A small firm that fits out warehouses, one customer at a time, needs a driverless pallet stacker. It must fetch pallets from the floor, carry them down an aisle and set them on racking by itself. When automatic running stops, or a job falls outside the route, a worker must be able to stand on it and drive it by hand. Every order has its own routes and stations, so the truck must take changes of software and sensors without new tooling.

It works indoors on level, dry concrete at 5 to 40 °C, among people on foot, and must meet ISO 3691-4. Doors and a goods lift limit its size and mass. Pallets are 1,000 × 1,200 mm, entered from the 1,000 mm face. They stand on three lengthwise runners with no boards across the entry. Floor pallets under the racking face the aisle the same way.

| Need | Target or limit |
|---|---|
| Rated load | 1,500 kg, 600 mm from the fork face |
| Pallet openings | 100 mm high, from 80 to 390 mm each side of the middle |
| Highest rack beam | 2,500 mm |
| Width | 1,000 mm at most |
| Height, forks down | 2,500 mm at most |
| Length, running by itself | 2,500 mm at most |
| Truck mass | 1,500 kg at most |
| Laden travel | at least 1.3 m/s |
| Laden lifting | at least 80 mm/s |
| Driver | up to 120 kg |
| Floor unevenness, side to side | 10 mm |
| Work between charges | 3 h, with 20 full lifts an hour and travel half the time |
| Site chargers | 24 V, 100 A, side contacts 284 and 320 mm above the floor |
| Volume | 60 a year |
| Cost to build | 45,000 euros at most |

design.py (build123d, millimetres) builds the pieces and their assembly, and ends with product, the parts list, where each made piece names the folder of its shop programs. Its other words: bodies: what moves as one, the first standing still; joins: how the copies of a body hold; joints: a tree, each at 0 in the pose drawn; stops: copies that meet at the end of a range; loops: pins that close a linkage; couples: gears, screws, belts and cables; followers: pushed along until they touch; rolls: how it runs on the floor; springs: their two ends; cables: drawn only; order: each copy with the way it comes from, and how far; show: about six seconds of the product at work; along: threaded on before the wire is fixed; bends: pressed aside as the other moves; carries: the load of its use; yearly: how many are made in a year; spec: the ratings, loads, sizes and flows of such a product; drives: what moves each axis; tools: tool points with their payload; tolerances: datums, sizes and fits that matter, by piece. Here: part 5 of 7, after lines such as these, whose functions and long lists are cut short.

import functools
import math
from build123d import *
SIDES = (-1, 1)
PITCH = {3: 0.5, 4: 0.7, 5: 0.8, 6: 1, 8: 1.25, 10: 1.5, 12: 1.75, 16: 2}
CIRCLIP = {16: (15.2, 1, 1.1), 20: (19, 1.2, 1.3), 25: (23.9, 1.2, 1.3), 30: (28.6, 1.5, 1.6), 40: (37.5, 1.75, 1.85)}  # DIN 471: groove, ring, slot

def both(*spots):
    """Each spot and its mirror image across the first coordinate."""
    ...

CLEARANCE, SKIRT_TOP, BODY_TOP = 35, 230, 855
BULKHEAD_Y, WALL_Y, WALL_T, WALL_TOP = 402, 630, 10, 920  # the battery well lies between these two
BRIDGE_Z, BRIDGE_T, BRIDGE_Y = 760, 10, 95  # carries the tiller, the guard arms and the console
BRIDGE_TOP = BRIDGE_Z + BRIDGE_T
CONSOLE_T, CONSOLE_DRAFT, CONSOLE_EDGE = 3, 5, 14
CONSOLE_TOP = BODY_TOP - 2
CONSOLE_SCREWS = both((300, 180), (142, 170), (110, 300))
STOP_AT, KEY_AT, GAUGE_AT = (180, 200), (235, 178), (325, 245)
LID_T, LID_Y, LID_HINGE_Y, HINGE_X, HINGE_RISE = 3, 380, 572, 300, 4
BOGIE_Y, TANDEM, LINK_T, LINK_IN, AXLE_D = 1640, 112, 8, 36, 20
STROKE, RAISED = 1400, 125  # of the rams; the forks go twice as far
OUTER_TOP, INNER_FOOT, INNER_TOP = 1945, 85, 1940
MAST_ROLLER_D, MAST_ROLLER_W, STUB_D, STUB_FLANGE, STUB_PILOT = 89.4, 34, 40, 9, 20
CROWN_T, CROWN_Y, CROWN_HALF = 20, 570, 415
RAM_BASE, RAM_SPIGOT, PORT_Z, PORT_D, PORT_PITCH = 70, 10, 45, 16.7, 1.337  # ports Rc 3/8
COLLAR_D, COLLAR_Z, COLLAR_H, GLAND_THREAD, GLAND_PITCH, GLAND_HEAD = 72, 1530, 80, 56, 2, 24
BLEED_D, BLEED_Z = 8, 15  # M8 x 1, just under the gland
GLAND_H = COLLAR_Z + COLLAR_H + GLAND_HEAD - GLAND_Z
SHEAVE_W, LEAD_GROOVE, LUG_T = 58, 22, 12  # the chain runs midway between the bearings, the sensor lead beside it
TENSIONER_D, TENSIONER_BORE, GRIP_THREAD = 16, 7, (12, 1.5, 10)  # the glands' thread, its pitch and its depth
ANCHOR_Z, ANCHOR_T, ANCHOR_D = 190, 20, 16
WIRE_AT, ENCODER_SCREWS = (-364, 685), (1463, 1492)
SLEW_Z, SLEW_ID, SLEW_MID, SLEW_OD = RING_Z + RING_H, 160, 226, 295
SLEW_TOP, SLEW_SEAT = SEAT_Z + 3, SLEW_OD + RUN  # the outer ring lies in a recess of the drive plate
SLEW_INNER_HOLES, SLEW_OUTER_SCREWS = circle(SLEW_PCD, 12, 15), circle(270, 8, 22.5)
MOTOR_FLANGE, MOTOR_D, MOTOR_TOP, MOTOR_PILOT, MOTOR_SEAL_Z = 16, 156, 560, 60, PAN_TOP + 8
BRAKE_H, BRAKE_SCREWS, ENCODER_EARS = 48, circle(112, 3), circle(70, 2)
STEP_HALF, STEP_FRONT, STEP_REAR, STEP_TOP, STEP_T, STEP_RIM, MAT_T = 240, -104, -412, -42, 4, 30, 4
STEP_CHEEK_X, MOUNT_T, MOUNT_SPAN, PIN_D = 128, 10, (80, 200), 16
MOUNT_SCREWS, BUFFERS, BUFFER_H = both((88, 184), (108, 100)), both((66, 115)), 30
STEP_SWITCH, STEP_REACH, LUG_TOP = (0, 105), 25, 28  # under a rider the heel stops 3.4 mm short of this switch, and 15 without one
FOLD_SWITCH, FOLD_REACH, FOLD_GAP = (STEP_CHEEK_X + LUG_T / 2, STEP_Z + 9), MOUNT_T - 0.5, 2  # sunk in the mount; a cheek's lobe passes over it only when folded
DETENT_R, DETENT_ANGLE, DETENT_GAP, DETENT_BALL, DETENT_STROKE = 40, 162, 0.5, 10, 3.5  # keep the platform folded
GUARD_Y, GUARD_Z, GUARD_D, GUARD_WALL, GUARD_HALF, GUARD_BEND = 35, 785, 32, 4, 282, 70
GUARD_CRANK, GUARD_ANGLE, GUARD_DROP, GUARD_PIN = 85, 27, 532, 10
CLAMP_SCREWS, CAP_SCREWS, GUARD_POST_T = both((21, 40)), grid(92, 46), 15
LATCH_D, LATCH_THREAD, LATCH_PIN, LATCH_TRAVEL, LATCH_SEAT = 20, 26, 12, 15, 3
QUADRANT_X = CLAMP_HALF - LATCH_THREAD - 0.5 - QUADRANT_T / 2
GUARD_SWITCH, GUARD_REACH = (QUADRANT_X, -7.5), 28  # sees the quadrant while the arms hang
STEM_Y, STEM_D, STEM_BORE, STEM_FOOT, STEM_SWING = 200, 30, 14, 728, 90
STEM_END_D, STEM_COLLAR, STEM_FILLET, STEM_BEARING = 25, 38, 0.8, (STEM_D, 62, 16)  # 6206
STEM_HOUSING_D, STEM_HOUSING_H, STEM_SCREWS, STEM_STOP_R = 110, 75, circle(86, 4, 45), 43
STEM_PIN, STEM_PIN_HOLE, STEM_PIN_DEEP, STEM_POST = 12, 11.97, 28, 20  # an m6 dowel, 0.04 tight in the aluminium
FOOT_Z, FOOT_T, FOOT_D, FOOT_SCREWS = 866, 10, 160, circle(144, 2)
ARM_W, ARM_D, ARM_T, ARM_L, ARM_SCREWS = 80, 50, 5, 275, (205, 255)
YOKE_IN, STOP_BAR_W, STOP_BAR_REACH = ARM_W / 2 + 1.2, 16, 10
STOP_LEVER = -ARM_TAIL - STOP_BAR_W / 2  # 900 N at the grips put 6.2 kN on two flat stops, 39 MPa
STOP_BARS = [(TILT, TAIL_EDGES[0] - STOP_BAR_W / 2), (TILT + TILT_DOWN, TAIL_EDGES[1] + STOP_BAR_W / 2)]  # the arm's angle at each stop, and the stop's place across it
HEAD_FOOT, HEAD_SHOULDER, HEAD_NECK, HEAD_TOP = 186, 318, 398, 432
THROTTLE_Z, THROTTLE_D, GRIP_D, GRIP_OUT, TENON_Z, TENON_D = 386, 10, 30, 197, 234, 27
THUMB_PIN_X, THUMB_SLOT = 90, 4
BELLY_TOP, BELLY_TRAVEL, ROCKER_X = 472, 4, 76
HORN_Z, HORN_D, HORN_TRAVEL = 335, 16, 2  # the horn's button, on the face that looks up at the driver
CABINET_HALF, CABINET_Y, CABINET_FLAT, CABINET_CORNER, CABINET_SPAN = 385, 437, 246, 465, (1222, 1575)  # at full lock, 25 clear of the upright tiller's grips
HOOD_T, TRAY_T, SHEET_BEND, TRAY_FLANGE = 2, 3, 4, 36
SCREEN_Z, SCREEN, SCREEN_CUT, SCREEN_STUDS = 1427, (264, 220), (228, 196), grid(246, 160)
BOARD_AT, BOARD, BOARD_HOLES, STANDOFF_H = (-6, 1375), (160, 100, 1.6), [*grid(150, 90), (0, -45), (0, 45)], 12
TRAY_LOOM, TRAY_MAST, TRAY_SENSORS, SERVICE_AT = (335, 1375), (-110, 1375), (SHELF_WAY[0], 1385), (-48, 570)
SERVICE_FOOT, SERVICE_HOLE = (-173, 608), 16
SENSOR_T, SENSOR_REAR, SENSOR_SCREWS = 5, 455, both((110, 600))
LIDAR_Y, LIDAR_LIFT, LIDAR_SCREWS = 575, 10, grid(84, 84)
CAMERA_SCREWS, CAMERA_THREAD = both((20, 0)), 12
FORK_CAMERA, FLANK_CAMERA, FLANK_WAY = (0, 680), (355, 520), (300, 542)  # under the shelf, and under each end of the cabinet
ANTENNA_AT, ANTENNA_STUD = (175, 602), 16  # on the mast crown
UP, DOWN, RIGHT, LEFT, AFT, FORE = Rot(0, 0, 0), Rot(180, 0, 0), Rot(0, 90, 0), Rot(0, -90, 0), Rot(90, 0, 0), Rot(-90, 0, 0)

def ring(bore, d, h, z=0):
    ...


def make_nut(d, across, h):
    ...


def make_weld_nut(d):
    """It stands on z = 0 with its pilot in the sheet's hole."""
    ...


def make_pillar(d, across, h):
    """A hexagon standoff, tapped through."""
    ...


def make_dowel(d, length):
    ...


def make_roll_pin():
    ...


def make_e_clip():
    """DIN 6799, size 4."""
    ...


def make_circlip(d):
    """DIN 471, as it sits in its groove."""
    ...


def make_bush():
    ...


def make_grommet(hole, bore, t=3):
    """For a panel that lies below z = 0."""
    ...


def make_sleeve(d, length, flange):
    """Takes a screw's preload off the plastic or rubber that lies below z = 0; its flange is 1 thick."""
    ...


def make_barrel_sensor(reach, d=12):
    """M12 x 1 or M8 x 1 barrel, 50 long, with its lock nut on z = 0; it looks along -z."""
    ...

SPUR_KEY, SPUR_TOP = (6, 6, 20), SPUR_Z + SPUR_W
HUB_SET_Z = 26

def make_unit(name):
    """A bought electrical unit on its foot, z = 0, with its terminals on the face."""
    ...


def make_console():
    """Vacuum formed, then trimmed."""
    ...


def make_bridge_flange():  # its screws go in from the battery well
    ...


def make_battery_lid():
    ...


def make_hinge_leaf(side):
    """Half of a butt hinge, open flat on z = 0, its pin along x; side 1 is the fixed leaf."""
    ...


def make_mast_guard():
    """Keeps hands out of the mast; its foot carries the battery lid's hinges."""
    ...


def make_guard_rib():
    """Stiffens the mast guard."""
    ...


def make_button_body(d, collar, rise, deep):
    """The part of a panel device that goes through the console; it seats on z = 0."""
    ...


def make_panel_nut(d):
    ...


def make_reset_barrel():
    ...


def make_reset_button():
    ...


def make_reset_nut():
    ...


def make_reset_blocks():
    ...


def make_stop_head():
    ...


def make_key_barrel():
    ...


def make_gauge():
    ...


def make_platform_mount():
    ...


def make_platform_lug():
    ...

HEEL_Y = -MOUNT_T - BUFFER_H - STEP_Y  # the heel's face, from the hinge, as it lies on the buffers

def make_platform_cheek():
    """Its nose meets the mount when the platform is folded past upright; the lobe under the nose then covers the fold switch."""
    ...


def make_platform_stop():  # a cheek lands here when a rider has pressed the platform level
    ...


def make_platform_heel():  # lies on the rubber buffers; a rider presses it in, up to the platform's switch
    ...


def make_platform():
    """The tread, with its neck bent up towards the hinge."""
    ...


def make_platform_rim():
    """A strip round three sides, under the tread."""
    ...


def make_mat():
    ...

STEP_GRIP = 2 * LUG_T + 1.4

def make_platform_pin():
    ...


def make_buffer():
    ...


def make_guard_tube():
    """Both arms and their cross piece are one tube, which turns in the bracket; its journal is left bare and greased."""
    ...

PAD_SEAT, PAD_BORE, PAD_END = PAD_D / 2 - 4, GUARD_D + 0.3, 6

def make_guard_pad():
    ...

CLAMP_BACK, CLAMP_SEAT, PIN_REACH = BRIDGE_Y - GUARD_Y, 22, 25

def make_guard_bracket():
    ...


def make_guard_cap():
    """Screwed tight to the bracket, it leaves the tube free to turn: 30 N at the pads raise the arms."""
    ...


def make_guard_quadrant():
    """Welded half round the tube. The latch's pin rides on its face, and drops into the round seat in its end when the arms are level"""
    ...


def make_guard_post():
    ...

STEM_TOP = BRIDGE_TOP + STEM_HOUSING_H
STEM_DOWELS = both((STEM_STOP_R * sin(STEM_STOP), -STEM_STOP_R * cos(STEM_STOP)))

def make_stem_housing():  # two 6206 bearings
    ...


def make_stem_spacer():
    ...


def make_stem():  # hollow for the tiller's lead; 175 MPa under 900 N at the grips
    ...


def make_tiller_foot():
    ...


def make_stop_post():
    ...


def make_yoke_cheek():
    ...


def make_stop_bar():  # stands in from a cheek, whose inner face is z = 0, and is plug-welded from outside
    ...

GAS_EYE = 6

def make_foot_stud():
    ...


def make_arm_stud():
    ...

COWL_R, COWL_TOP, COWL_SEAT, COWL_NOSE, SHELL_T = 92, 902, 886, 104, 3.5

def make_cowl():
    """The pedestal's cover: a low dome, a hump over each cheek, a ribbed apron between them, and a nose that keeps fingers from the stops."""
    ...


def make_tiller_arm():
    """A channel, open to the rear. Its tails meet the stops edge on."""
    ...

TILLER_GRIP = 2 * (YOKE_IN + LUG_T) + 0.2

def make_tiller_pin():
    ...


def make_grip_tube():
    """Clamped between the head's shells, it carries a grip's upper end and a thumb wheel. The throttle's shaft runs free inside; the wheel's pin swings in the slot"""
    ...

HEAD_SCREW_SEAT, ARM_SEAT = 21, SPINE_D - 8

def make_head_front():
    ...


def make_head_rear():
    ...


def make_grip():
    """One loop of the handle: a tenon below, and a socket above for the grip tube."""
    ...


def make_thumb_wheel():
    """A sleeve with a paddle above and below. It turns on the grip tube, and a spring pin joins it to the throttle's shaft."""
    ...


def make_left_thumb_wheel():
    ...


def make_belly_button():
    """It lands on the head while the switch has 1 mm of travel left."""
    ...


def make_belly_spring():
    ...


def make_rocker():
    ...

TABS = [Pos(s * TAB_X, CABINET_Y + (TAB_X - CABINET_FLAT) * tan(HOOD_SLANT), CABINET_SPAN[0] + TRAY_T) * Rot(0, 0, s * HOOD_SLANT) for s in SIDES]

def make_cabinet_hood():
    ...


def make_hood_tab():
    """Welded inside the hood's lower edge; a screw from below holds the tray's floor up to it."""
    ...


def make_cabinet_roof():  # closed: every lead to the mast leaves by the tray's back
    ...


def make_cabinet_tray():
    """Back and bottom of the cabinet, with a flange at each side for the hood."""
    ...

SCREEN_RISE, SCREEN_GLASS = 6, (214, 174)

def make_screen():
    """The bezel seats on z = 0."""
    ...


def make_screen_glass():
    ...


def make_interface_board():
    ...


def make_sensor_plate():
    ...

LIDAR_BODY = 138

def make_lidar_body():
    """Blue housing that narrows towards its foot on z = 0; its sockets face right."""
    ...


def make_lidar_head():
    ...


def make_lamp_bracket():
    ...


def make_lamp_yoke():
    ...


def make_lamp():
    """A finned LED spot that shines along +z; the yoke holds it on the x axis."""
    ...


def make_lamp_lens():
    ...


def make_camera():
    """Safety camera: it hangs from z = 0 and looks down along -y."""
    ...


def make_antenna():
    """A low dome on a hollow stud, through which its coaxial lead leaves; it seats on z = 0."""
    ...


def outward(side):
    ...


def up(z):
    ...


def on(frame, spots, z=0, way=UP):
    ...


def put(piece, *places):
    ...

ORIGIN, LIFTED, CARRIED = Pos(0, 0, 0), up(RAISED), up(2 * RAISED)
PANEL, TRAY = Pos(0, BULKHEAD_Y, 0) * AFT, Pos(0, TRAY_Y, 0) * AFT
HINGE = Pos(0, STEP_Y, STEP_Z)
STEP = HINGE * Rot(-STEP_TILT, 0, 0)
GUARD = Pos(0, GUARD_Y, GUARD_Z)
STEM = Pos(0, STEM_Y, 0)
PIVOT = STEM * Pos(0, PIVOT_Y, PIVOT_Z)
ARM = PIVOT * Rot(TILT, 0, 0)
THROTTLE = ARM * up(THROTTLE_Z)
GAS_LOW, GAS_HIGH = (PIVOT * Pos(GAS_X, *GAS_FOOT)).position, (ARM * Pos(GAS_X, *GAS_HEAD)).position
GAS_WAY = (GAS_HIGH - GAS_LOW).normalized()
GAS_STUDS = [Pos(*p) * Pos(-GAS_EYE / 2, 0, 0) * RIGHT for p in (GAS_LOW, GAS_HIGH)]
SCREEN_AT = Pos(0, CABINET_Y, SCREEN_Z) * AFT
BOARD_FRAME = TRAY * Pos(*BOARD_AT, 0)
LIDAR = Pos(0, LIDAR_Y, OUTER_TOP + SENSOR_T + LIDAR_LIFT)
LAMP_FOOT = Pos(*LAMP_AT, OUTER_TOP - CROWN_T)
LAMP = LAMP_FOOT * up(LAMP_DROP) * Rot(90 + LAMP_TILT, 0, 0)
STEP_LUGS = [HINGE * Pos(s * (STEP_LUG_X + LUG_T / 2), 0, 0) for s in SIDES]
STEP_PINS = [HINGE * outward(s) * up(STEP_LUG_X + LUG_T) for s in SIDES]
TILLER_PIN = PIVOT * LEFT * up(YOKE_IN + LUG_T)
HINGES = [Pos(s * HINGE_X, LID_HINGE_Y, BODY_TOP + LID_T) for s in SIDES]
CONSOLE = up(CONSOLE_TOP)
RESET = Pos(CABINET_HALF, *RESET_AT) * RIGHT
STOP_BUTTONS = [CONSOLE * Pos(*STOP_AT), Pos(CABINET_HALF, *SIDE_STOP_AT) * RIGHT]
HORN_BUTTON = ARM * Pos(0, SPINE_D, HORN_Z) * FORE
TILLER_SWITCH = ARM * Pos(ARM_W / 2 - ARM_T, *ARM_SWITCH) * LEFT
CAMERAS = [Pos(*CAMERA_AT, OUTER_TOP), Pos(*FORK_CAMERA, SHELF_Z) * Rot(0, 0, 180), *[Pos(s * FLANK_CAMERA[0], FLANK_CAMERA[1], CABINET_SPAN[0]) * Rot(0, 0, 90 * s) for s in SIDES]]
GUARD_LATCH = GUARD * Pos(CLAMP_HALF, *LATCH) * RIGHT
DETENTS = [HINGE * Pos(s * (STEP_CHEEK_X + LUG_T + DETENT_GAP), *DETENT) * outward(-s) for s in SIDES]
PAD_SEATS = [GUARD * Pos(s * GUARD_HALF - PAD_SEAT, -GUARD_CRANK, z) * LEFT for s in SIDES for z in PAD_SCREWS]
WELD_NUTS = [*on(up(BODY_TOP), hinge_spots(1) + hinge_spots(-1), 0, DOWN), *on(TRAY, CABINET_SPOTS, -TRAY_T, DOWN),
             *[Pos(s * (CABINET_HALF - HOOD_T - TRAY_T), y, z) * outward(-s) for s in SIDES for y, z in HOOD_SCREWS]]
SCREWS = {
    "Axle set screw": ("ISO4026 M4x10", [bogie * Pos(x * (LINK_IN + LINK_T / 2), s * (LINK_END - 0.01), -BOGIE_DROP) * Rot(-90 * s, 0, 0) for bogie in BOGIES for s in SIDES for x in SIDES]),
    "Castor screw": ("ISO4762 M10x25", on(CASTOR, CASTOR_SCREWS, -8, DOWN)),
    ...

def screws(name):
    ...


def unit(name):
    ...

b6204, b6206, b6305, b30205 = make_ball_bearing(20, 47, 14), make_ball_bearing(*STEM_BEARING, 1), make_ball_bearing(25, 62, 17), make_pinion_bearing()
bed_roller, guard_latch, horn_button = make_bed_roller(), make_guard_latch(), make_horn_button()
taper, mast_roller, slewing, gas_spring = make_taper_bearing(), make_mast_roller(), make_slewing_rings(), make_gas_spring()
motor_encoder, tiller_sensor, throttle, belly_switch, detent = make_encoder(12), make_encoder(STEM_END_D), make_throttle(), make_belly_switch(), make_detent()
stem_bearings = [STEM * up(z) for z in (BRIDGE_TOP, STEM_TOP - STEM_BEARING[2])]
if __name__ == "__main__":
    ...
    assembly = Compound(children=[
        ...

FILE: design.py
        Pos(0, BULKHEAD_Y, 0) * make_bridge_flange(),  # Bridge flange-1
        *screws("Bridge screw"),  # Bridge screw
        *put(make_pillar(6, 10, CONSOLE_TOP - CONSOLE_T - BRIDGE_TOP), *on(ORIGIN, CONSOLE_SCREWS, BRIDGE_TOP)),  # Console pillar
        *screws("Pillar screw"),  # Pillar screw
        ORIGIN * make_console(),  # Console-1
        *put(make_sleeve(6, CONSOLE_T, 14), *on(CONSOLE, CONSOLE_SCREWS)),  # Console sleeve
        *screws("Console screw"),  # Console screw
        *put(make_button_body(22, 29.5, 11, 47), *STOP_BUTTONS),  # Stop button
        *put(make_stop_head(), *STOP_BUTTONS),  # Stop button head
        *put(make_panel_nut(22), STOP_BUTTONS[0], STOP_BUTTONS[1] * up(CONSOLE_T - HOOD_T)),  # Stop button nut
        CONSOLE * Pos(*KEY_AT) * make_button_body(22, 28, 6, 40),  # Key switch-1
        CONSOLE * Pos(*KEY_AT) * make_key_barrel(),  # Key barrel-1
        CONSOLE * Pos(*KEY_AT) * make_panel_nut(22),  # Key switch nut-1
        CONSOLE * Pos(*GAUGE_AT) * make_gauge(),  # Charge gauge-1
        CONSOLE * Pos(*GAUGE_AT) * make_panel_nut(52),  # Charge gauge nut-1
        ORIGIN * make_mast_guard(),  # Mast guard-1
        Pos(0, WALL_Y - LID_T, 0) * make_guard_rib(),  # Guard rib-1
        *screws("Mast guard screw"),  # Mast guard screw
        up(BODY_TOP) * make_battery_lid(),  # Battery lid-1
        *put(make_hinge_leaf(1), *HINGES),  # Hinge fixed leaf
        *put(make_hinge_leaf(-1), *HINGES),  # Hinge lid leaf
        *put(make_weld_nut(5), *WELD_NUTS),  # Weld nut
        *screws("Hinge screw"),  # Hinge screw
        *screws("Lid screw"),  # Lid screw
        *put(make_grommet(SERVICE_HOLE, 8), Pos(*SERVICE_FOOT, BODY_TOP + LID_T), *on(ORIGIN, [SERVICE_AT, *both(FLANK_WAY)], CABINET_SPAN[0] + TRAY_T)),  # Lead grommet

        ORIGIN * make_platform_mount(),  # Platform mount-1
        *put(make_platform_lug(), *STEP_LUGS),  # Platform lug
        *put(make_platform_stop(), *[HINGE * Pos(s * (STEP_CHEEK_X + LUG_T / 2), 0, 0) for s in SIDES]),  # Platform stop
        *put(detent[0], *DETENTS),  # Detent
        *put(detent[1], *[p * up(DETENT_GAP - DETENT_STROKE) for p in DETENTS]),  # Detent ball
        *screws("Platform set screw"),  # Platform set screw
        *screws("Platform mount screw"),  # Platform mount screw
        *put(make_buffer(), *on(AFT, BUFFERS, MOUNT_T)),  # Platform buffer
        Pos(STEP_SWITCH[0], 0, STEP_SWITCH[1]) * FORE * make_barrel_sensor(STEP_REACH),  # Platform switch-1
        Pos(FOLD_SWITCH[0], 0, FOLD_SWITCH[1]) * FORE * make_barrel_sensor(FOLD_REACH),  # Fold switch-1
        STEP * make_platform(),  # Platform-1
        STEP * up(STEP_TOP - STEP_T) * make_platform_rim(),  # Platform rim-1
        STEP * up(STEP_TOP) * make_mat(),  # Mat-1
        *put(make_platform_cheek(), *[STEP * Pos(s * (STEP_CHEEK_X + LUG_T / 2), 0, 0) for s in SIDES]),  # Platform cheek
        HINGE * Pos(0, HEEL_Y, 0) * make_platform_heel(),  # Platform heel-1
        *put(make_bush(), *[HINGE * outward(s) * up(STEP_CHEEK_X + LUG_T) for s in SIDES], *[PIVOT * outward(-s) * up(-YOKE_IN) for s in SIDES]),  # Pivot bush
        *put(make_platform_pin(), *STEP_PINS),  # Platform pin
        *put(make_circlip(PIN_D), *[p * up(-STEP_GRIP) * DOWN for p in STEP_PINS], TILLER_PIN * up(-TILLER_GRIP) * DOWN),  # Pivot circlip

        GUARD * Pos(0, CLAMP_BACK, 0) * make_guard_post(),  # Guard post-1
        GUARD * make_guard_bracket(),  # Guard bracket-1
        GUARD * make_guard_cap(),  # Guard cap-1
        GUARD * make_guard_tube(),  # Guard tube-1
        GUARD * Pos(0, PIN_REACH, 0) * AFT * make_dowel(GUARD_PIN, 40),  # Guard stop pin-1
        GUARD * Pos(QUADRANT_X, 0, 0) * make_guard_quadrant(),  # Guard quadrant-1
        GUARD_LATCH * guard_latch[0],  # Guard latch-1
        GUARD_LATCH * guard_latch[1],  # Guard latch pin-1
        GUARD * Pos(GUARD_SWITCH[0], CLAMP_BACK + GUARD_POST_T, GUARD_SWITCH[1]) * FORE * make_barrel_sensor(GUARD_REACH, 8),  # Guard switch-1
        *put(make_guard_pad(), *[GUARD * Pos(s * GUARD_HALF, -GUARD_CRANK, 0) for s in SIDES]),  # Guard pad
        *put(make_sleeve(4, PAD_SEAT - GUARD_D / 2, 10), *PAD_SEATS),  # Pad sleeve
        *screws("Pad screw"),  # Pad screw
        *screws("Guard bracket screw"),  # Guard bracket screw
        *screws("Guard cap screw"),  # Guard cap screw

        STEM * up(BRIDGE_TOP) * make_stem_housing(),  # Stem housing-1
        *screws("Stem housing screw"),  # Stem housing screw
        *put(make_dowel(STEM_PIN + 0.01, 40), *on(STEM, STEM_DOWELS, STEM_TOP - STEM_PIN_DEEP)),  # Stem stop pin
        *put(b6206[0], *stem_bearings),  # Stem bearing inner
        *put(b6206[1], *stem_bearings),  # Stem bearing outer
        STEM * up(BRIDGE_TOP + STEM_BEARING[2]) * make_stem_spacer(),  # Stem spacer-1
        STEM * make_stem(),  # Stem-1
        STEM * up(BRIDGE_TOP) * DOWN * make_circlip(STEM_D),  # Stem circlip-1
        STEM * up(BRIDGE_Z) * DOWN * tiller_sensor[0],  # Tiller sensor-1
        STEM * up(BRIDGE_Z) * Rot(0, 180, 0) * tiller_sensor[1],  # Tiller sensor hub-1
        *screws("Tiller sensor screw"),  # Tiller sensor screw
        STEM * up(FOOT_Z) * make_tiller_foot(),  # Tiller foot-1
        STEM * Pos(0, -STEM_STOP_R, 0) * make_stop_post(),  # Stop post-1
        *put(make_yoke_cheek(), *[PIVOT * Pos(s * (YOKE_IN + LUG_T / 2), 0, 0) for s in SIDES]),  # Yoke cheek
        *put(make_stop_bar(), *[PIVOT * Rot(angle, 0, 0) * Pos(s * YOKE_IN, across, -STOP_LEVER) * outward(-s) for s in SIDES for angle, across in STOP_BARS]),  # Stop bar
        GAS_STUDS[0] * make_foot_stud(),  # Foot stud-1
        STEM * make_cowl(),  # Cowl-1
        *screws("Cowl screw"),  # Cowl screw
        ARM * make_tiller_arm(),  # Tiller arm-1
        GAS_STUDS[1] * make_arm_stud(),  # Arm stud-1
        *put(make_weld_nut(6), *[ARM * Pos(0, ARM_D / 2 - ARM_T, z) * AFT for z in ARM_SCREWS]),  # Arm nut
        TILLER_SWITCH * make_barrel_sensor(ARM_T - 0.5),  # Tiller switch-1
        TILLER_PIN * make_tiller_pin(),  # Tiller pin-1
        Plane(GAS_HIGH, (1, 0, 0), -GAS_WAY).location * gas_spring[0],  # Gas spring tube-1
        Plane(GAS_LOW, (1, 0, 0), GAS_WAY).location * gas_spring[1],  # Gas spring rod-1
        *put(make_e_clip(), *[p * up(GAS_EYE + 0.25) for p in GAS_STUDS]),  # Gas spring clip
        ARM * make_head_front(),  # Head front-1
        ARM * make_head_rear(),  # Head rear-1
        *put(make_sleeve(6, ARM_SEAT - ARM_D / 2, 14), *[ARM * Pos(0, ARM_SEAT, z) * FORE for z in ARM_SCREWS]),  # Head sleeve
        *screws("Arm screw"),  # Arm screw
        *screws("Head screw"),  # Head screw
        *put(make_grip(), ARM * Rot(0, 0, 180), ARM),  # Grip
        *put(make_grip_tube(), THROTTLE * Rot(0, 0, 180), THROTTLE),  # Grip tube
        THROTTLE * throttle[0],  # Throttle case-1
        THROTTLE * throttle[1],  # Throttle shaft-1
        THROTTLE * make_left_thumb_wheel(),  # Left thumb wheel-1
        THROTTLE * make_thumb_wheel(),  # Thumb wheel-1
        *put(make_roll_pin(), *on(THROTTLE, both((THUMB_PIN_X, 0)), THROTTLE_D / 2 - 1)),  # Thumb pin
        ARM * belly_switch[0],  # Belly switch-1
        ARM * belly_switch[1],  # Belly plunger-1
        ARM * make_belly_button(),  # Belly button-1
        ARM * up(HEAD_TOP) * make_belly_spring(),  # Belly spring-1
        *put(make_rocker(), *[ARM * Pos(s * ROCKER_X, 0, HEAD_SHOULDER) for s in SIDES]),  # Lift rocker
        HORN_BUTTON * horn_button[0],  # Horn button-1
        HORN_BUTTON * horn_button[1],  # Horn button head-1
        HORN_BUTTON * ring(HORN_D, HORN_D + 6, 4, -SHELL_T - 4),  # Horn button nut-1

        ORIGIN * make_cabinet_tray(),  # Cabinet tray-1
        *screws("Cabinet screw"),  # Cabinet screw
        *put(make_grommet(40, 32), *on(TRAY, (TRAY_LOOM, TRAY_SENSORS, TRAY_MAST))),  # Loom grommet
        unit("Computer") * make_unit("Computer"),  # Computer-1
        unit("Radio switch") * make_unit("Radio switch"),  # Radio switch-1
        unit("Safety relay") * make_unit("Safety relay"),  # Safety relay-1
        unit("Distribution block") * make_unit("Distribution block"),  # Distribution block-1
        *screws("Cabinet unit screw"),  # Cabinet unit screw
        *put(make_pillar(3, 5.5, STANDOFF_H), *on(BOARD_FRAME, BOARD_HOLES)),  # Board standoff
        *screws("Standoff screw"),  # Standoff screw
        BOARD_FRAME * up(STANDOFF_H) * make_interface_board(),  # Interface board-1
        *screws("Board screw"),  # Board screw
        ORIGIN * make_cabinet_hood(),  # Cabinet hood-1
        up(CABINET_SPAN[1]) * make_cabinet_roof(),  # Cabinet roof-1
        *screws("Hood screw"),  # Hood screw
        *put(make_hood_tab(), *TABS),  # Hood tab
        *screws("Tab screw"),  # Tab screw
        RESET * make_reset_barrel(),  # Reset button-1
        RESET * make_reset_button(),  # Reset button head-1
        RESET * make_reset_nut(),  # Reset button nut-1
        RESET * make_reset_blocks(),  # Reset button contact-1
        SCREEN_AT * make_screen(),  # Touchscreen-1
        SCREEN_AT * up(SCREEN_RISE - 3) * make_screen_glass(),  # Screen glass-1
        *put(make_nut(4, 7, 3.2), *on(SCREEN_AT, SCREEN_STUDS, -HOOD_T, DOWN)),  # Screen nut
        up(OUTER_TOP) * make_sensor_plate(),  # Sensor plate-1
        *screws("Sensor plate screw"),  # Sensor plate screw
        *put(ring(6.4, 14, LIDAR_LIFT), *on(LIDAR, LIDAR_SCREWS, -LIDAR_LIFT)),  # Lidar spacer
        LIDAR * make_lidar_body(),  # Lidar body-1
        LIDAR * up(LIDAR_BODY) * make_lidar_head(),  # Lidar head-1
        *screws("Lidar screw"),  # Lidar screw
        *put(make_camera(), *CAMERAS),  # Camera
        *screws("Camera screw"),  # Camera screw
        *screws("Fork camera screw"),  # Fork camera screw
        Pos(*ANTENNA_AT, OUTER_TOP) * make_antenna(),  # Antenna-1
        up(OUTER_TOP - CROWN_T) * make_lamp_bracket(),  # Lamp bracket-1
        *screws("Lamp bracket screw"),  # Lamp bracket screw
        LAMP_FOOT * DOWN * make_lamp_yoke(),  # Lamp yoke-1
        LAMP_FOOT * up(-SENSOR_T) * DOWN * make_nut(8, 13, 6.8),  # Lamp nut-1
        LAMP * make_lamp(),  # Lamp-1
        LAMP * make_lamp_lens(),  # Lamp lens-1
    ])


# ================================================================ Product

S235, S355, SHEET, ALU, C45, GEAR_STEEL = "mild steel S235", "structural steel S355", "steel DC01", "aluminium 6061-T6", "steel C45", "alloy steel 42CrMo4"
FRAME, BLACK, GREEN, PLASTIC, RED = "#2b2c30 paint", "#17181b paint", "#a9c228 paint", "#26272c plastic", "#e0261a plastic"
MADE = [
    (S235, FRAME, "Skirt, Left side, Right side, Floor, Bulkhead, Front wall, Battery stop, Bed rail, Battery guide, Battery door, Door stop, Deck, Drive plate, Lead tube, Castor web, Castor seat, Side rib, Ledge, Leg nose, "
                  "Bridge, Bridge flange, Guard post, Battery lid, Platform mount, Platform stop, Platform, Platform rim"),
    (S355, FRAME, "Left post, Right post, Mast base, Leg, Leg cheek, Carriage plate, Carriage cheek, Carriage stop, Anchor bar, Fork, Fork nose, Fork bar, Fork heel, Gearbox lid, Platform lug, Platform cheek, Platform heel"),
    (S235, BLACK, "Lower tie, Mast guard, Guard rib, Yoke cheek, Cabinet tray, Sensor plate, Lamp bracket"),
    (S355, BLACK, "Outer rail, Mast brace, Upper tie, Shelf, Mast crown, Inner rail, Inner tie, Mast head, Head gusset, Sheave lug, Lead keeper, Tiller arm, Ram base, Ram tube, Ram collar, Guard tube, Guard quadrant, Tiller foot, Stop post, Stop bar"),
    (S355, "steel", "Roller stub, Stem, Foot stud, Arm stud, Cone spacer, Bearing spacer, Stem spacer, Sheave spacer, End washer"),
    (S355, "zinc steel", "Bogie link, Castor shim, Grip tube"),
    (C45, "zinc steel", "Bogie pin, Roller axle, Sheave pin, Platform pin, Tiller pin, Sheave"),
    (SHEET, GREEN, "Rear cover, Cabinet hood, Cabinet roof"),
    (S235, GREEN, "Hood tab"),
    ("spring steel", "steel", "Belly spring, Lead spring"),
    ("acetal (POM)", PLASTIC, "Thrust pad, Lead tensioner"),
    (GEAR_STEEL, "steel", "Wheel shaft, Ring gear, Steering pinion"),
    ("case-hardening steel 16MnCr5", "steel", "Spur wheel, Motor pinion"),
    ("hardened shaft steel", "chrome", "Plunger"),
    ("ductile iron", "grey paint", "Gearbox housing, Gearbox cover"),
    ("ductile iron", "steel", "Ram gland, Plunger guide"),
    (ALU, "aluminium", "Controller plate, Stem housing"),
    (ALU, "#3a3c42 paint", "Guard bracket, Guard cap"),
    ("ABS", "#303239 plastic", "Console"),
    ("PA12", PLASTIC, "Cowl, Head front, Head rear, Grip"),
    ("rubber EPDM", "#1d1e22 rubber", "Guard pad"),
    ("PA12", RED, "Thumb wheel, Left thumb wheel, Belly button"),
    ("rubber", "#45484c rubber", "Mat"),
    ("FR4", "green", "Interface board"),
]


def bought(name, material, finish, grams, *threads, **more):
    return {"bought": name, "material": material, "finish": finish, "grams": grams, **({"threads": list(threads)} if threads else {}), **more}


def thread(male, d, a, b, pitch=None):
    return {"male": male, "d": d, "pitch": pitch or PITCH[d], "from": list(a), "to": list(b)}


def tapped(d, spots, z0, z1):
    return [thread(False, d, (x, y, z0), (x, y, z1)) for x, y in spots]


def stud(d, z0, z1, pitch=None):
    return thread(True, d, (0, 0, z0), (0, 0, z1), pitch)


def circlip(d):
    groove, t, slot = CIRCLIP[d]
    return bought(f"shaft circlip DIN 471 {d} x {t}, groove {groove} x {slot}", "spring steel", "blackened steel", {16: 0.8, 20: 1.3, 25: 1.8, 30: 3.3, 40: 6}[d])


def rings(name, inner, outer, grams):
    return {inner: bought(name, "bearing steel 100Cr6", "steel", grams[0]), outer: bought(name, "bearing steel 100Cr6", "steel", grams[1])}


CASTOR_NAME = "spring-loaded swivel castor, top plate 140 x 110, 150 x 54 polyurethane, 700 kg, preload 3.5 kN, 100 N/mm, travel 12"
BED_NAME = "conveyor roller 32 x 198, steel, ball bearings, spindle 10, 100 kg"
RESET_NAME = "industrial push button 22 mm, momentary, flush, 1 NO"
LATCH_NAME = "index plunger M20x1.5, hardened pin 12, travel 15, knob 28, no rest position"
BEVEL_SET = "spiral bevel reducer set 37:6, module 4, lapped"
MOTOR_NAME = "AC traction motor 24 V 1.5 kW, 3000 rpm, 4.8 N m, 15 N m peak, oil-tight shaft seal"
STEERING_NAME = "steering servo 24 V 0.4 kW, 1.27 N m, with planetary gearbox 50:1 and two-channel absolute encoder"
BRAKE_NAME = "spring-applied brake 16 N m, 24 V, bore 20, 128 x 48"
STOP_NAME = "emergency stop button 22 mm, 60 mm head, twist release, 2 NC"
KEY_NAME, GAUGE_NAME = "key switch 22 mm, three positions: manual, off, automatic, 4 NO", "battery gauge 24 V, 52 mm"
GAS_NAME = "gas spring with eyes 6/15, stroke 60, length 185, 400 N"
THROTTLE_NAME, BELLY_NAME = "Hall throttle unit 5 V, spring-centred, through shaft", "plunger switch, spring return, 1 NO + 1 NC"
SCREEN_NAME, LIDAR_NAME = "touchscreen 10.4 inch, 24 V 10 W, panel mount", "navigation lidar 360 degrees, 24 V 36 W, Ethernet"
LAMP_NAME, CHARGER_NAME, HINGE_NAME = "red LED warning spot 24 V 10 W with yoke", "charging contact plate 24 V 100 A, two poles", "butt hinge 50 x 50 x 2, steel"
DETENT_NAME, SWITCH_NAME = "ball plunger M16 x 24, slot, steel, 50 to 110 N", "inductive proximity switch M{}, 24 V, {} mm range, with lock nut"
SAFE_SWITCH_NAME, HORN_NAME = "inductive safety switch M12, 24 V, {} mm range, two OSSD outputs, with lock nut", "sealed push button 16 mm, momentary, 1 NO"
PLUG_NAME, SPEED_NAME = "battery connector 350 A, two poles, for 50 mm2", "hollow-shaft safety encoder 58 mm, sine and cosine, bore 12"
BOUGHT = {
    **{name: {"bought": standard, "finish": "zinc steel"} for name, (standard, _) in SCREWS.items()},
    **{f"Roller bearing {part}": {"bought": "BEARING 6204"} for part in ("inner", "outer")},
    **rings("ball bearing 6206-2RS, 30 x 62 x 16", "Stem bearing inner", "Stem bearing outer", (65, 135)),
    **rings("taper roller bearing 30205, 25 x 52 x 16.25", "Pinion bearing inner", "Pinion bearing outer", (100, 50)),
    **rings("ball bearing 6305-2RS, 25 x 62 x 17", "Sheave bearing inner", "Sheave bearing outer", (70, 160)),
    **rings("mast roller bearing 40 x 89.4 x 34, sealed", "Mast roller inner", "Mast roller", (220, 950)),
    **rings("taper roller bearing 32008, 40 x 68 x 19", "Axle bearing cone", "Axle bearing cup", (181, 89)),
    "Slewing inner ring": bought("bolted crossed roller bearing 160 x 295 x 35, sealed", "bearing steel 100Cr6", "steel", 5000),
    "Slewing outer ring": bought("bolted crossed roller bearing 160 x 295 x 35, sealed", "bearing steel 100Cr6", "steel", 6400, *tapped(10, SLEW_OUTER_SCREWS, SLEW_TOP - SLEW_Z, 0)),
    "Bogie circlip": circlip(AXLE_D), "Sheave circlip": circlip(25), "Roller circlip": circlip(STUB_D), "Pinion circlip": circlip(16), "Pivot circlip": circlip(PIN_D), "Stem circlip": circlip(STEM_D),
    "Tensioner circlip": circlip(TENSIONER_D),
    "Bore circlip": bought("bore circlip DIN 472 52 x 2, groove 55 x 2.15", "spring steel", "blackened steel", 9),
    "Cup circlip": bought("bore circlip DIN 472 68 x 2.5, groove 71 x 2.65", "spring steel", "blackened steel", 19),
    "Gas spring clip": {"bought": "DIN6799 4"},
    "Anchor nut": {"bought": "ISO4032 M16"}, "Spur nut": {"bought": "ISO4035 M16x1.5"}, "Lamp nut": {"bought": "ISO4032 M8"}, "Screen nut": {"bought": "ISO4032 M4"},
    "Lid dowel": {"bought": "ISO2338 8x24"}, "Guard stop pin": {"bought": "ISO2338 10x40"}, "Drive plate dowel": {"bought": "ISO2338 10x30"},
    "Thumb pin": bought("slotted spring pin ISO 8752 3 x 20, heavy duty, 6.32 kN", "spring steel", "oiled spring steel", 0.662, flexible=True),
    "Stem stop pin": bought("hardened dowel pin 12 m6 x 40, steel, ISO 8734", "hardened steel, 60 HRC", "ground steel", 35),
    "Weld nut": bought("hexagon weld nut DIN 929 M5", "mild steel", BLACK, 2, thread(False, 5, (0, 0, -0.7), (0, 0, 4))),
    "Arm nut": bought("hexagon weld nut DIN 929 M6", "mild steel", BLACK, 3, thread(False, 6, (0, 0, -0.7), (0, 0, 5))),
    "Detent": bought(DETENT_NAME, "mild steel", "blackened steel", 29, stud(16, 0, -24)), "Detent ball": bought(DETENT_NAME, "hardened steel", "hardened steel", 4),
    "Gland O-ring": {"bought": "ORING 46x2.5"}, "Cover O-ring": {"bought": "ORING 151x3"}, "Motor O-ring": {"bought": "ORING 56x2.5"},
    "Roller shim": bought("shim ring DIN 988 20 x 28 x 1", "steel", "steel", 2.4),
    "Sheave shim": bought("shim ring DIN 988 25 x 35 x 2", "steel", "steel", 7.4),
    **{name: bought("shim ring DIN 988 20 x 28 x 2", "steel", "steel", 4.7) for name in ("Bogie shim", "Thrust shim")},
    "Pinion shim": bought("shim ring DIN 988 42 x 52 x 1", "steel", "steel", 5.7), "Crown shim": bought("shim ring DIN 988 55 x 68 x 1", "steel", "steel", 9.7),
    "Guard latch": bought(LATCH_NAME, "steel", "blackened steel", 58, stud(LATCH_D, -1, -LATCH_THREAD, 1.5)), "Guard latch pin": bought(LATCH_NAME, "hardened steel, with a PA6 knob", PLASTIC, 60),
    "Bed spindle": bought(BED_NAME, "steel", "zinc steel", 138), "Bed roller": bought(BED_NAME, "steel", "zinc steel", 380),
    "Crown key": bought("parallel key DIN6885 A 10 x 8 x 32, steel C45", C45, "steel", 19),
    "Spur key": bought("parallel key DIN6885 A 6 x 6 x 20, steel C45", C45, "steel", 5),
    "Pivot bush": bought("flanged plain bush 16 x 18 x 12, flange 24, steel-backed PTFE", "steel, bronze and PTFE", "steel", 6.5),
    "Rod seal": bought("hydraulic rod seal 40 x 50 x 7.3, polyurethane u-cup, 400 bar", "polyurethane rubber", "blue rubber", 5),
    "Wiper": bought("rod wiper seal 40 x 48 x 5/8, NBR", "rubber NBR", "black rubber", 3),
    "Axle seal": bought("rotary shaft seal 50 x 68 x 8, type A, NBR", "rubber NBR", "black rubber", 30),
    "Lead grommet": bought("rubber grommet for a 16 mm hole, 16 x 8, 3 mm panel", "rubber", "black rubber", 2, flexible=True),
    "Loom grommet": bought("rubber grommet for a 40 mm hole, 40 x 32, 3 mm panel", "rubber", "black rubber", 5, flexible=True),
    "Bulkhead trim": bought("rubber edge trim for an 8 mm wall, 190 long", "rubber", "black rubber", 11, flexible=True),
    "Shelf trim": bought("rubber edge trim for a 20 mm plate, 110 long", "rubber", "black rubber", 9, flexible=True),
    "Cable gland": bought("cable gland M12x1.5, for 3 to 6.5 mm, with strain relief", "PA6", PLASTIC, 4, stud(GRIP_THREAD[0], 0, -8, GRIP_THREAD[1])),
    "Wall trim": bought("rubber edge trim for a 10 mm wall, 190 long", "rubber", "black rubber", 12, flexible=True),
    "Platform buffer": bought("rubber buffer 40 x 30, one stud M8", "rubber NR", "black rubber", 60, stud(8, 0, -10)),
    "Console pillar": bought("hexagon standoff M6 x 80, steel", "steel", "zinc steel", 36, thread(False, 6, (0, 0, 0), (0, 0, 80))),
    "Board standoff": bought("hexagon standoff M3 x 12, brass", "brass", "brass", 2, thread(False, 3, (0, 0, 0), (0, 0, STANDOFF_H))),
    "Lidar spacer": bought("spacer sleeve 6.4 x 14 x 10, aluminium", "aluminium", BLACK, 3),
    "Console sleeve": bought("flanged sleeve 6.2 x 7.8 x 4, flange 14, steel", "steel", "zinc steel", 1.4),
    "Head sleeve": bought("flanged sleeve 6.2 x 7.8 x 8, flange 14, steel", "steel", "zinc steel", 2),
    "Pad sleeve": bought("flanged sleeve 4.2 x 5.8 x 11, flange 10, steel", "steel", "zinc steel", 1.5),
    "Bleed plug": bought("taper screw plug DIN906 M8x1", "steel", "zinc steel", 2.5, stud(BLEED_D, 0, -8, 1)),
    "Oil plug": bought("magnetic drain plug DIN908 M12x1.5 with sealing ring", "steel", "zinc steel", 13, stud(12, 0, -12, 1.5)),
    "Level plug": bought("taper screw plug DIN906 M12x1.5", "steel", "zinc steel", 7, stud(12, 0, -10, 1.5)),
    "Breather": bought("gearbox breather plug M10x1, low head, with baffle", "brass", "brass", 11, stud(10, 0, -8, 1)),
    "Port fitting": bought("hose fitting R 3/8 with hose-burst valve", "steel", "zinc steel", 70, stud(PORT_D, 0, -14, PORT_PITCH)),
    "Port elbow": bought("adjustable hose elbow R 3/8 with hose-burst valve", "steel", "zinc steel", 110, stud(PORT_D, 0, -14, PORT_PITCH)),
    "Port plug": bought("taper screw plug DIN906 R 3/8", "steel", "zinc steel", 18, stud(PORT_D, 0, -14, PORT_PITCH)),
    "Chain anchor": bought("leaf chain anchor M16 for LH0844, with pin", GEAR_STEEL, "zinc steel", 270, stud(ANCHOR_D, 0, -75)),
    "Load roller": bought("load roller 80 x 70, polyurethane on steel, seats for 6204, 700 kg", "polyurethane on steel", "#8a3a22 plastic", 900),
    "Drive wheel": bought("drive wheel 230 x 70, polyurethane on cast iron, 5 holes, 1400 kg", "polyurethane on cast iron", "#8a3a22 plastic", 7500),
    "Castor plate": bought(CASTOR_NAME, "steel", "zinc steel", 2000), "Castor slider": bought(CASTOR_NAME, "steel", "zinc steel", 1350),
    "Castor spring": bought(CASTOR_NAME, "spring steel", "blackened steel", 1600), "Castor fork": bought(CASTOR_NAME, "steel", "zinc steel", 2400),
    "Castor wheel": bought(CASTOR_NAME, "polyurethane on cast iron", "#8a3a22 plastic", 2900),
    "Crown wheel": bought(BEVEL_SET, "case-hardened steel 16MnCr5", "steel", 2000),
    "Bevel pinion": bought(BEVEL_SET, "case-hardened steel 16MnCr5", "steel", 370, stud(16, SPUR_TOP - 1, SPUR_TOP + 11, 1.5)),
    "Traction motor": bought(MOTOR_NAME, "steel and copper", "grey paint", 17200, *tapped(6, BRAKE_SCREWS, MOTOR_TOP, MOTOR_TOP - 16)),
    "Traction rotor": bought(MOTOR_NAME, "steel", "steel", 1300),
    "Brake": bought(BRAKE_NAME, "steel", "zinc steel", 2340, *tapped(4, ENCODER_EARS, BRAKE_H, BRAKE_H - 12)),
    "Brake disc": bought(BRAKE_NAME, "steel", "blackened steel", 255),
    "Motor encoder": bought(SPEED_NAME, "aluminium", PLASTIC, 120),
    "Motor encoder hub": bought(SPEED_NAME, "steel", "steel", 55, thread(False, 3, (0, -11, HUB_SET_Z), (0, -6, HUB_SET_Z))),
    "Tiller sensor": bought("hollow-shaft absolute encoder 58 mm, bore 25", "aluminium", PLASTIC, 110),
    "Tiller sensor hub": bought("hollow-shaft absolute encoder 58 mm, bore 25", "steel", "steel", 100, thread(False, 3, (0, -17.5, HUB_SET_Z), (0, -12.5, HUB_SET_Z))),
    "Steering gearmotor": bought(STEERING_NAME, "steel and aluminium", BLACK, 4600), "Steering output": bought(STEERING_NAME, "steel", "steel", 600),
    "Power pack": bought("hydraulic power pack 24 V 3 kW, 7 l/min, relief 180 bar, check and proportional lowering valves, 5.5 l tank", "steel, aluminium and HDPE", "grey paint", 23000),
    "Height encoder": bought("draw-wire encoder 2 m, CANopen", "aluminium", "#2a63b0 paint", 350, *[thread(False, 8, (0, 0, z), (12, 0, z)) for z in [v - sum(ENCODER_SCREWS) / 2 for v in ENCODER_SCREWS]]),
    "Fork encoder": bought("safety draw-wire encoder 3 m, PL d, CANopen Safety, with foot", "aluminium", "#2a63b0 paint", 450),
    "Safety scanner": bought("safety laser scanner 24 V 4 W, PL d, 3 m protective field, switched field sets, two OSSD outputs, with foot", "aluminium and PC", "yellow paint", 800),
    "Photocell": bought("diffuse photocell M12, 24 V, with lock nut", "brass", "chrome", 25, stud(12, 0, -8, 1)),
    "Platform switch": bought(SAFE_SWITCH_NAME.format(8), "brass", "chrome", 25, stud(12, 0, -STEP_REACH, 1)),
    "Fold switch": bought(SAFE_SWITCH_NAME.format(4), "brass", "chrome", 25, stud(12, 0, -FOLD_REACH, 1)),
    "Guard switch": bought(SWITCH_NAME.format(8, 4), "brass", "chrome", 14, stud(8, 0, -GUARD_REACH, 1)),
    "Tiller switch": bought(SAFE_SWITCH_NAME.format(4), "brass", "chrome", 25, stud(12, 0, 0.5 - ARM_T, 1)),
    "Battery": bought("lead-acid traction battery 24 V 270 Ah in a steel tray with a pull handle", "lead, PP and steel", "dark grey paint", 230000),
    "Battery socket": bought(PLUG_NAME + ", fixed half", "PC", RED, 330), "Battery plug": bought(PLUG_NAME + ", battery half", "PC", RED, 330),
    "Traction controller": bought("AC traction controller 24 V 250 A, CAN, with brake, contactor and horn outputs", "aluminium and plastic", PLASTIC, 1700),
    "Steering controller": bought("steering servo controller 24 V 70 A, CAN", "aluminium and plastic", PLASTIC, 1000),
    "Converter": bought("isolated DC-DC converter 24 V to 24 V, 300 W, with enable input", "aluminium", "aluminium", 700),
    "Fuse block": bought("fuse block with fuses 300 A, 125 A, 60 A and 20 A", "bakelite", "grey plastic", 380),
    "Main contactor": bought("main contactor 24 V 400 A, with a mirror contact", "copper and plastic", PLASTIC, 1350),
    "Charge contactor": bought("charge contactor 24 V 125 A", "copper and plastic", PLASTIC, 500),
    "Horn": bought("horn 24 V 1.5 A", "steel", BLACK, 200),
    "Computer": bought("fanless navigation computer 24 V 30 W, CAN and Ethernet", "aluminium", "aluminium", 1500),
    "Radio switch": bought("Ethernet switch with WLAN client, four ports and an antenna socket, 24 V 6 W", "aluminium", "#2a63b0 paint", 450),
    "Antenna": bought("WLAN dome antenna 2.4 and 5 GHz, stud M16x1.5, with 2 m of coaxial lead", "ASA and brass", PLASTIC, 80, stud(ANTENNA_STUD, 0, -CROWN_T, 1.5)),
    "Distribution block": bought("fused distribution block 24 V 30 A, 6 mm2 feed, eleven two-pole ways with blade fuses", "PA6", "grey plastic", 350),
    "Safety relay": bought("configurable safety controller 24 V 10 W, fourteen two-channel inputs, speed and angle monitor, CANopen Safety, field-set outputs, four contacts, monitored manual reset", "PA6", "yellow plastic", 650),
    "Charging plate": bought(CHARGER_NAME, "PA6", "#1fb468 plastic", 400), "Charging bar": bought(CHARGER_NAME, "copper", "copper", 100),
    "Stop button": bought(STOP_NAME, "PA6", "yellow plastic", 42, stud(22, -0.5, -13, 1.5)), "Stop button head": bought(STOP_NAME, "PA6", RED, 24),
    "Stop button nut": bought(STOP_NAME, "PA6", "grey plastic", 4, thread(False, 22, (0, 0, -CONSOLE_T), (0, 0, -CONSOLE_T - 6), 1.5)),
    "Reset button": bought(RESET_NAME, "pa66", PLASTIC, 12, stud(22, -1, -14, 1.5)), "Reset button head": bought(RESET_NAME, "pc", "#2a63b0 plastic", 2.5),
    "Reset button nut": bought(RESET_NAME, "pa66", "grey plastic", 3, thread(False, 22, (0, 0, -2), (0, 0, -7), 1.5)), "Reset button contact": bought(RESET_NAME, "pa66", "grey plastic", 19),
    "Key switch": bought(KEY_NAME, "zinc", "chrome", 50, stud(22, -0.5, -13, 1.5)), "Key barrel": bought(KEY_NAME, "brass", "brass", 15),
    "Key switch nut": bought(KEY_NAME, "PA6", "grey plastic", 4, thread(False, 22, (0, 0, -CONSOLE_T), (0, 0, -CONSOLE_T - 6), 1.5)),
    "Charge gauge": bought(GAUGE_NAME, "ABS", "light grey plastic", 70, stud(52, -0.5, -20, 1.5)),
    "Charge gauge nut": bought(GAUGE_NAME, "ABS", PLASTIC, 6, thread(False, 52, (0, 0, -CONSOLE_T), (0, 0, -CONSOLE_T - 6), 1.5)),
    "Hinge fixed leaf": bought(HINGE_NAME, "steel", BLACK, 30), "Hinge lid leaf": bought(HINGE_NAME, "steel", BLACK, 20),
    "Gas spring tube": bought(GAS_NAME, "steel", BLACK, 55), "Gas spring rod": bought(GAS_NAME, "steel", "chrome", 25),
    "Throttle case": bought(THROTTLE_NAME, "PA6", PLASTIC, 70), "Throttle shaft": bought(THROTTLE_NAME, "steel", "steel", 125),
    "Belly switch": bought(BELLY_NAME, "PA6", PLASTIC, 15), "Belly plunger": bought(BELLY_NAME, "aluminium", "aluminium", 7),
    "Lift rocker": bought("sealed rocker button, lift and lower", "PA6", "#8c8f96 plastic", 15),
    "Horn button": bought(HORN_NAME, "PA6", PLASTIC, 6, stud(HORN_D, -0.5, -13, 1)), "Horn button head": bought(HORN_NAME, "PA6", "#8c8f96 plastic", 1.2),
    "Horn button nut": bought(HORN_NAME, "PA6", PLASTIC, 1, thread(False, HORN_D, (0, 0, -SHELL_T), (0, 0, -SHELL_T - 4), 1)),
    "Touchscreen": bought(SCREEN_NAME, "ABS", BLACK, 1300, *[thread(True, 4, (x, y, 0), (x, y, -10)) for x, y in SCREEN_STUDS]), "Screen glass": bought(SCREEN_NAME, "glass", "#d6f2fa plastic", 190),
    "Lidar body": bought(LIDAR_NAME, "aluminium", "#3f86cf paint", 1900, *tapped(6, LIDAR_SCREWS, 0, 12)), "Lidar head": bought(LIDAR_NAME, "PC", PLASTIC, 500),
    "Camera": bought("wide-angle 3D time-of-flight safety camera 24 V 13 W, switched field sets, two OSSD outputs, Ethernet", "aluminium", BLACK, 500, *tapped(5, CAMERA_SCREWS, 0, -CAMERA_THREAD)),
    "Lamp yoke": bought(LAMP_NAME, "steel", BLACK, 130, stud(8, 0, 16)), "Lamp": bought(LAMP_NAME, "aluminium", BLACK, 400), "Lamp lens": bought(LAMP_NAME, "PC", "#ff3018 plastic", 35),
}
PIECES = {name: {"folder": name.lower().replace(" ", "_"), "material": material, "finish": finish} for material, finish, names in MADE for name in names.split(", ")} | BOUGHT
PIECES["Ram gland"]["threads"] = [stud(GLAND_THREAD, GLAND_H - GLAND_HEAD - 25, GLAND_H - GLAND_HEAD - 4, GLAND_PITCH)]
PIECES["Ram collar"]["threads"] = [thread(False, GLAND_THREAD, (0, 0, COLLAR_H), (0, 0, COLLAR_H - 26), GLAND_PITCH)]

COUNTS = {name: len(places) for name, (_, places) in SCREWS.items()} | {name: count for count, names in {
    2: "Bore circlip, Bed rail, Battery guide, Grip tube, Thumb pin, Hood tab, Cup circlip, Door stop, Bulkhead trim, Bleed plug, Head gusset, Crown key, Platform stop, Detent, Detent ball, Arm nut, Lead tube, "
       "Castor web, Side rib, Leg, Leg nose, Outer rail, Mast brace, Bogie pin, Bogie circlip, Ram base, Ram tube, Ram collar, Ram gland, Gland O-ring, Rod seal, Wiper, Plunger, "
       "Plunger guide, Port fitting, Inner rail, Inner tie, Sheave, Sheave spacer, Sheave pin, Sheave circlip, Carriage cheek, Fork, Fork nose, Axle bearing cone, Axle bearing cup, Pinion bearing inner, "
       "Pinion bearing outer, Drive plate dowel, Charging bar, Hinge fixed leaf, Hinge lid leaf, Cable gland, Platform lug, Platform buffer, Platform cheek, Platform pin, Guard pad, Stem stop pin, "
       "Stem bearing inner, Stem bearing outer, Yoke cheek, Gas spring clip, Grip, Lift rocker, Head sleeve, Stop button, Stop button head, Stop button nut",
    3: "Photocell, Pivot circlip, Loom grommet",
    4: "Leg cheek, Bogie link, Roller axle, Load roller, Sheave lug, Sheave bearing inner, Sheave bearing outer, Bogie shim, Chain anchor, Fork bar, Fork heel, Pad sleeve, Pivot bush, Lidar spacer, Screen nut, "
       "Lid dowel, Lead grommet, Stop bar, Camera",
    6: "Board standoff, Console pillar, Console sleeve, Sheave shim, Bed spindle, Bed roller",
    8: "Roller bearing inner, Roller bearing outer, Roller shim, Roller stub, Mast roller inner, Mast roller, Roller circlip, Thrust shim, Thrust pad, Anchor nut",
    len(WELD_NUTS): "Weld nut",
}.items() for name in names.split(", ")}


def each(names):
    """"Leg" stands for all its copies, "Leg-1" for one, "Roller stub-1..4" for a run of them."""
    copies = []
    for name in names.split(", "):
        piece, numbers = (name, f"1..{COUNTS.get(name, 1)}") if name in PIECES else name.rsplit("-", 1)
        first, *last = map(int, numbers.split(".."))
        copies += [f"{piece}-{k}" for k in range(first, max([first, *last]) + 1)]
    return copies


def share(names, k, count):
    """The k-th of so many equal shares of each piece's copies."""
    return ", ".join(f"{name}-{k * COUNTS[name] // count + 1}..{(k + 1) * COUNTS[name] // count}" for name in names.split(", "))


def xyz(where):
    return [round(v, 3) for v in Vector(where.position if isinstance(where, Location) else where)]


def along(frame, *way):
    return xyz((frame * Pos(*way)).position - frame.position)


X, Y, Z = Vector(1, 0, 0), Vector(0, 1, 0), Vector(0, 0, 1)
ARM_Y, ARM_Z, STEP_UP = Vector(along(ARM, 0, 1, 0)), Vector(along(ARM, 0, 0, 1)), Vector(along(STEP, 0, 0, 1))
HANDS = ("left", "right")

# ---- What moves as one
BODIES = {
    "chassis": [],
    "drive unit": each("Gearbox housing, Cup circlip, Axle bearing cup, Axle seal, Gearbox cover, Cover O-ring, Oil plug, Gearbox cover screw, Pinion bearing outer, Bore circlip, Pinion shim, Crown shim, Lid dowel, Gearbox lid, "
                       "Gearbox lid screw, Level plug, Breather, Ring gear, Ring gear screw, Gearbox screw, Slewing inner ring, Traction motor, Motor O-ring, Motor screw, Brake, Brake screw, Motor encoder, Motor encoder screw"),
    "drive wheel": each("Wheel shaft, Axle bearing cone, Cone spacer, Crown key, Crown wheel, End washer, Crown wheel screw, Drive wheel, Wheel screw"),
    "bevel shaft": each("Bevel pinion, Pinion bearing inner, Bearing spacer, Spur key, Spur wheel, Spur nut"),
    "motor shaft": each("Traction rotor, Motor pinion, Pinion circlip, Brake disc, Motor encoder hub, Hub set screw-1"),
    "steering shaft": each("Steering output, Steering pinion, Pinion set screw"),
    "inner mast": each("Inner rail, Inner tie, Mast head, Head gusset, Sheave lug, Lead keeper, Sheave bearing inner, Sheave spacer, Sheave shim, Sheave set screw, Sheave pin, Sheave circlip, Roller stub-1..4, Mast roller inner-1..4, Roller circlip-1..4, "
                       "Thrust shim-1..4, Thrust pad-1..4, Plunger, Plunger guide, Guide screw, Plunger screw"),
    "carriage": each("Carriage plate, Carriage cheek, Carriage stop, Anchor bar, Fork, Fork nose, Fork bar, Fork heel, Lead tube, Cable gland-2, Photocell, Roller stub-5..8, Mast roller inner-5..8, Roller circlip-5..8, "
                     "Thrust shim-5..8, Thrust pad-5..8, Chain anchor-3..4, Anchor nut-5..8"),
    **{f"{hand} sheave": each(share("Sheave, Sheave bearing outer", k, 2)) for k, hand in enumerate(HANDS)},
    **{f"mast roller {k}": [f"Mast roller-{k}"] for k in range(1, 9)},
    **{f"{hand} bogie": each(share("Bogie link, Roller axle, Axle set screw, Roller bearing inner, Roller shim", k, 2)) for k, hand in enumerate(HANDS)},
    **{f"load roller {k + 1}": each(share("Load roller, Roller bearing outer", k, 4)) for k in range(4)},
    **{f"bed roller {k}": [copy] for k, copy in enumerate(each("Bed roller"), 1)},
    "battery": each("Battery"),
    "battery plug": each("Battery plug"),
    "lead tensioner": each("Lead tensioner, Tensioner circlip, Cable gland-1"),
    "castor slider": each("Castor slider"),
    "castor fork": each("Castor fork"),
    "castor wheel": each("Castor wheel"),

    "tiller yoke": each("Stem, Stem bearing inner, Stem spacer, Stem circlip, Tiller sensor hub, Hub set screw-2, Tiller foot, Stop post, Yoke cheek, Stop bar, Foot stud, Cowl, Cowl screw, Pivot bush-3..4, Tiller pin, "
                        "Pivot circlip-3, Gas spring clip-1"),
    "tiller arm": each("Tiller arm, Arm stud, Arm nut, Tiller switch, Gas spring clip-2, Head front, Head rear, Head sleeve, Arm screw, Head screw, Grip, Grip tube, Throttle case, Belly switch, Belly spring, Lift rocker, "
                       "Horn button, Horn button nut"),
    "gas rod": each("Gas spring rod"),
    "gas tube": each("Gas spring tube"),
    "throttle": each("Throttle shaft, Left thumb wheel, Thumb wheel, Thumb pin"),
    "belly button": each("Belly plunger, Belly button"),
    "horn button": each("Horn button head"),
    "platform": each("Platform, Platform rim, Mat, Platform cheek, Platform heel, Pivot bush-1..2"),
    **{f"{hand} detent": [f"Detent ball-{k}"] for k, hand in enumerate(HANDS, 1)},
    "guard arms": each("Guard tube, Guard quadrant, Guard stop pin, Guard pad, Pad sleeve, Pad screw"),
    "guard latch": each("Guard latch pin"),
    "battery lid": each("Battery lid, Hinge lid leaf, Lid screw, Weld nut-5..8"),
    "stop button": each("Stop button head-1"),
    "side stop button": each("Stop button head-2"),
    "reset button": each("Reset button head"),
    "key": each("Key barrel"),
}


def joined(how, pairs):
    """Pairs "a to b", parted by semicolons; the copies of the two are matched in order."""
    joins = []
    for pair in pairs.split("; "):
        a, b = map(each, pair.split(" to "))
        count = max(len(a), len(b))
        joins += [[a[k * len(a) // count], b[k * len(b) // count], how] for k in range(count)]
    return joins


JOINS = [
    *joined("weld", "Skirt, Bulkhead, Floor, Front wall, Leg-1, Deck, Side rib-1, Mast brace-1 to Left side; Skirt, Bulkhead, Floor, Front wall, Leg-2, Deck, Side rib-2, Mast brace-2 to Right side; "
                    "Bulkhead, Front wall, Mast base, Leg, Battery stop, Bed rail to Floor; Deck, Ledge, Battery guide-1 to Bulkhead; Battery guide-2 to Front wall; Castor web, Side rib, Left post, Right post to Deck; Castor web to Castor seat; Left post, Right post to Skirt; "
                    "Leg to Mast base; Outer rail to Leg; Leg cheek to Leg; Leg cheek to Leg nose; Mast brace to Front wall; Mast brace to Outer rail; Lower tie to Outer rail; Upper tie to Outer rail; "
                    "Shelf to Outer rail; Shelf to Upper tie; Mast crown to Outer rail"),
    *joined("weld", "Ram base to Ram tube; Ram collar to Ram tube; Inner tie-1 to Inner rail; Inner tie-2 to Inner rail; Mast head to Inner rail; Head gusset to Inner rail; "
                    "Head gusset, Sheave lug, Lead keeper to Mast head; Roller stub-1..4 to Inner rail"),
    *joined("weld", "Carriage cheek, Carriage stop, Anchor bar, Fork heel to Carriage plate; Anchor bar to Carriage cheek; Fork bar to Fork; Fork heel to Fork; Fork bar to Fork heel; Lead tube to Fork heel-2..3; "
                    "Fork nose to Fork; Roller stub-5..8 to Carriage cheek"),
    *joined("weld", "Platform rim, Platform cheek to Platform; Platform heel to Platform cheek; Platform lug, Platform stop to Platform mount; Guard post, Bridge flange to Bridge; Cabinet roof, Hood tab to Cabinet hood; "
                    "Stem, Stop post, Yoke cheek to Tiller foot; Stop bar to Yoke cheek; Foot stud to Yoke cheek-1; Arm stud, Arm nut to Tiller arm; Door stop to Battery door; "
                    "Guard quadrant to Guard tube; Guard rib, Weld nut-1..4 to Mast guard; Weld nut-5..8 to Battery lid; Weld nut-9..20 to Cabinet tray"),
    *joined("press", "Axle bearing cup, Pinion bearing outer, Axle seal, Lid dowel-1..2 to Gearbox housing; Lid dowel-3..4 to Gearbox lid; Drive plate dowel to Drive plate; Axle bearing cone to Wheel shaft; Roller bearing outer to Load roller; Sheave bearing outer to Sheave; "
                     "Stem bearing outer, Stem stop pin to Stem housing; Pivot bush-1..2 to Platform cheek; Pivot bush-3..4 to Yoke cheek; Guard stop pin to Guard tube; "
                     "Thrust pad to Roller stub; Thumb pin to Throttle shaft; Thumb pin-1 to Left thumb wheel; Thumb pin-2 to Thumb wheel"),
    *joined("snap", "Bogie circlip to Bogie pin; Sheave circlip to Sheave pin; Roller circlip to Roller stub; Pinion circlip to Traction rotor; Bore circlip, Cup circlip to Gearbox housing; Stem circlip to Stem; Rod seal to Ram gland; "
                    "Pivot circlip-1..2 to Platform pin; Pivot circlip-3 to Tiller pin; Lead grommet-1 to Mast guard; Lead grommet-2..4, Loom grommet to Cabinet tray; Shelf trim to Shelf; Tensioner circlip to Lead tensioner; "
                    "Bulkhead trim to Bulkhead; Wall trim to Front wall"),
    *joined("glue", "Mat to Platform; Belly button to Belly plunger; Detent to Platform lug"),  # the detents are set, then held by thread-locker
    # These come fixed in their bought units, the glass bonded and the bars bolted
    *joined("glue", "Screen glass to Touchscreen"), *joined("press", "Charging bar to Charging plate"),
    *joined("rests", "Bed spindle to Bed rail-1; Bed spindle to Bed rail-2"),
]


def joint(name, kind, on, moves, at, axis, span=None, **more):
    return {"name": name, "type": kind, "on": on, "moves": moves, "at": xyz(at), "axis": xyz(axis), **({"range": list(span)} if span else {}), **more}


LID_REACH = LID_HINGE_Y - LID_Y
LID_OPEN = 90 + math.degrees(math.asin((WALL_Y - LID_T - LID_HINGE_Y) / math.hypot(LID_REACH, HINGE_RISE)) + math.atan(HINGE_RISE / LID_REACH))
LIFT_RANGE = (-RAISED, STROKE - RAISED)
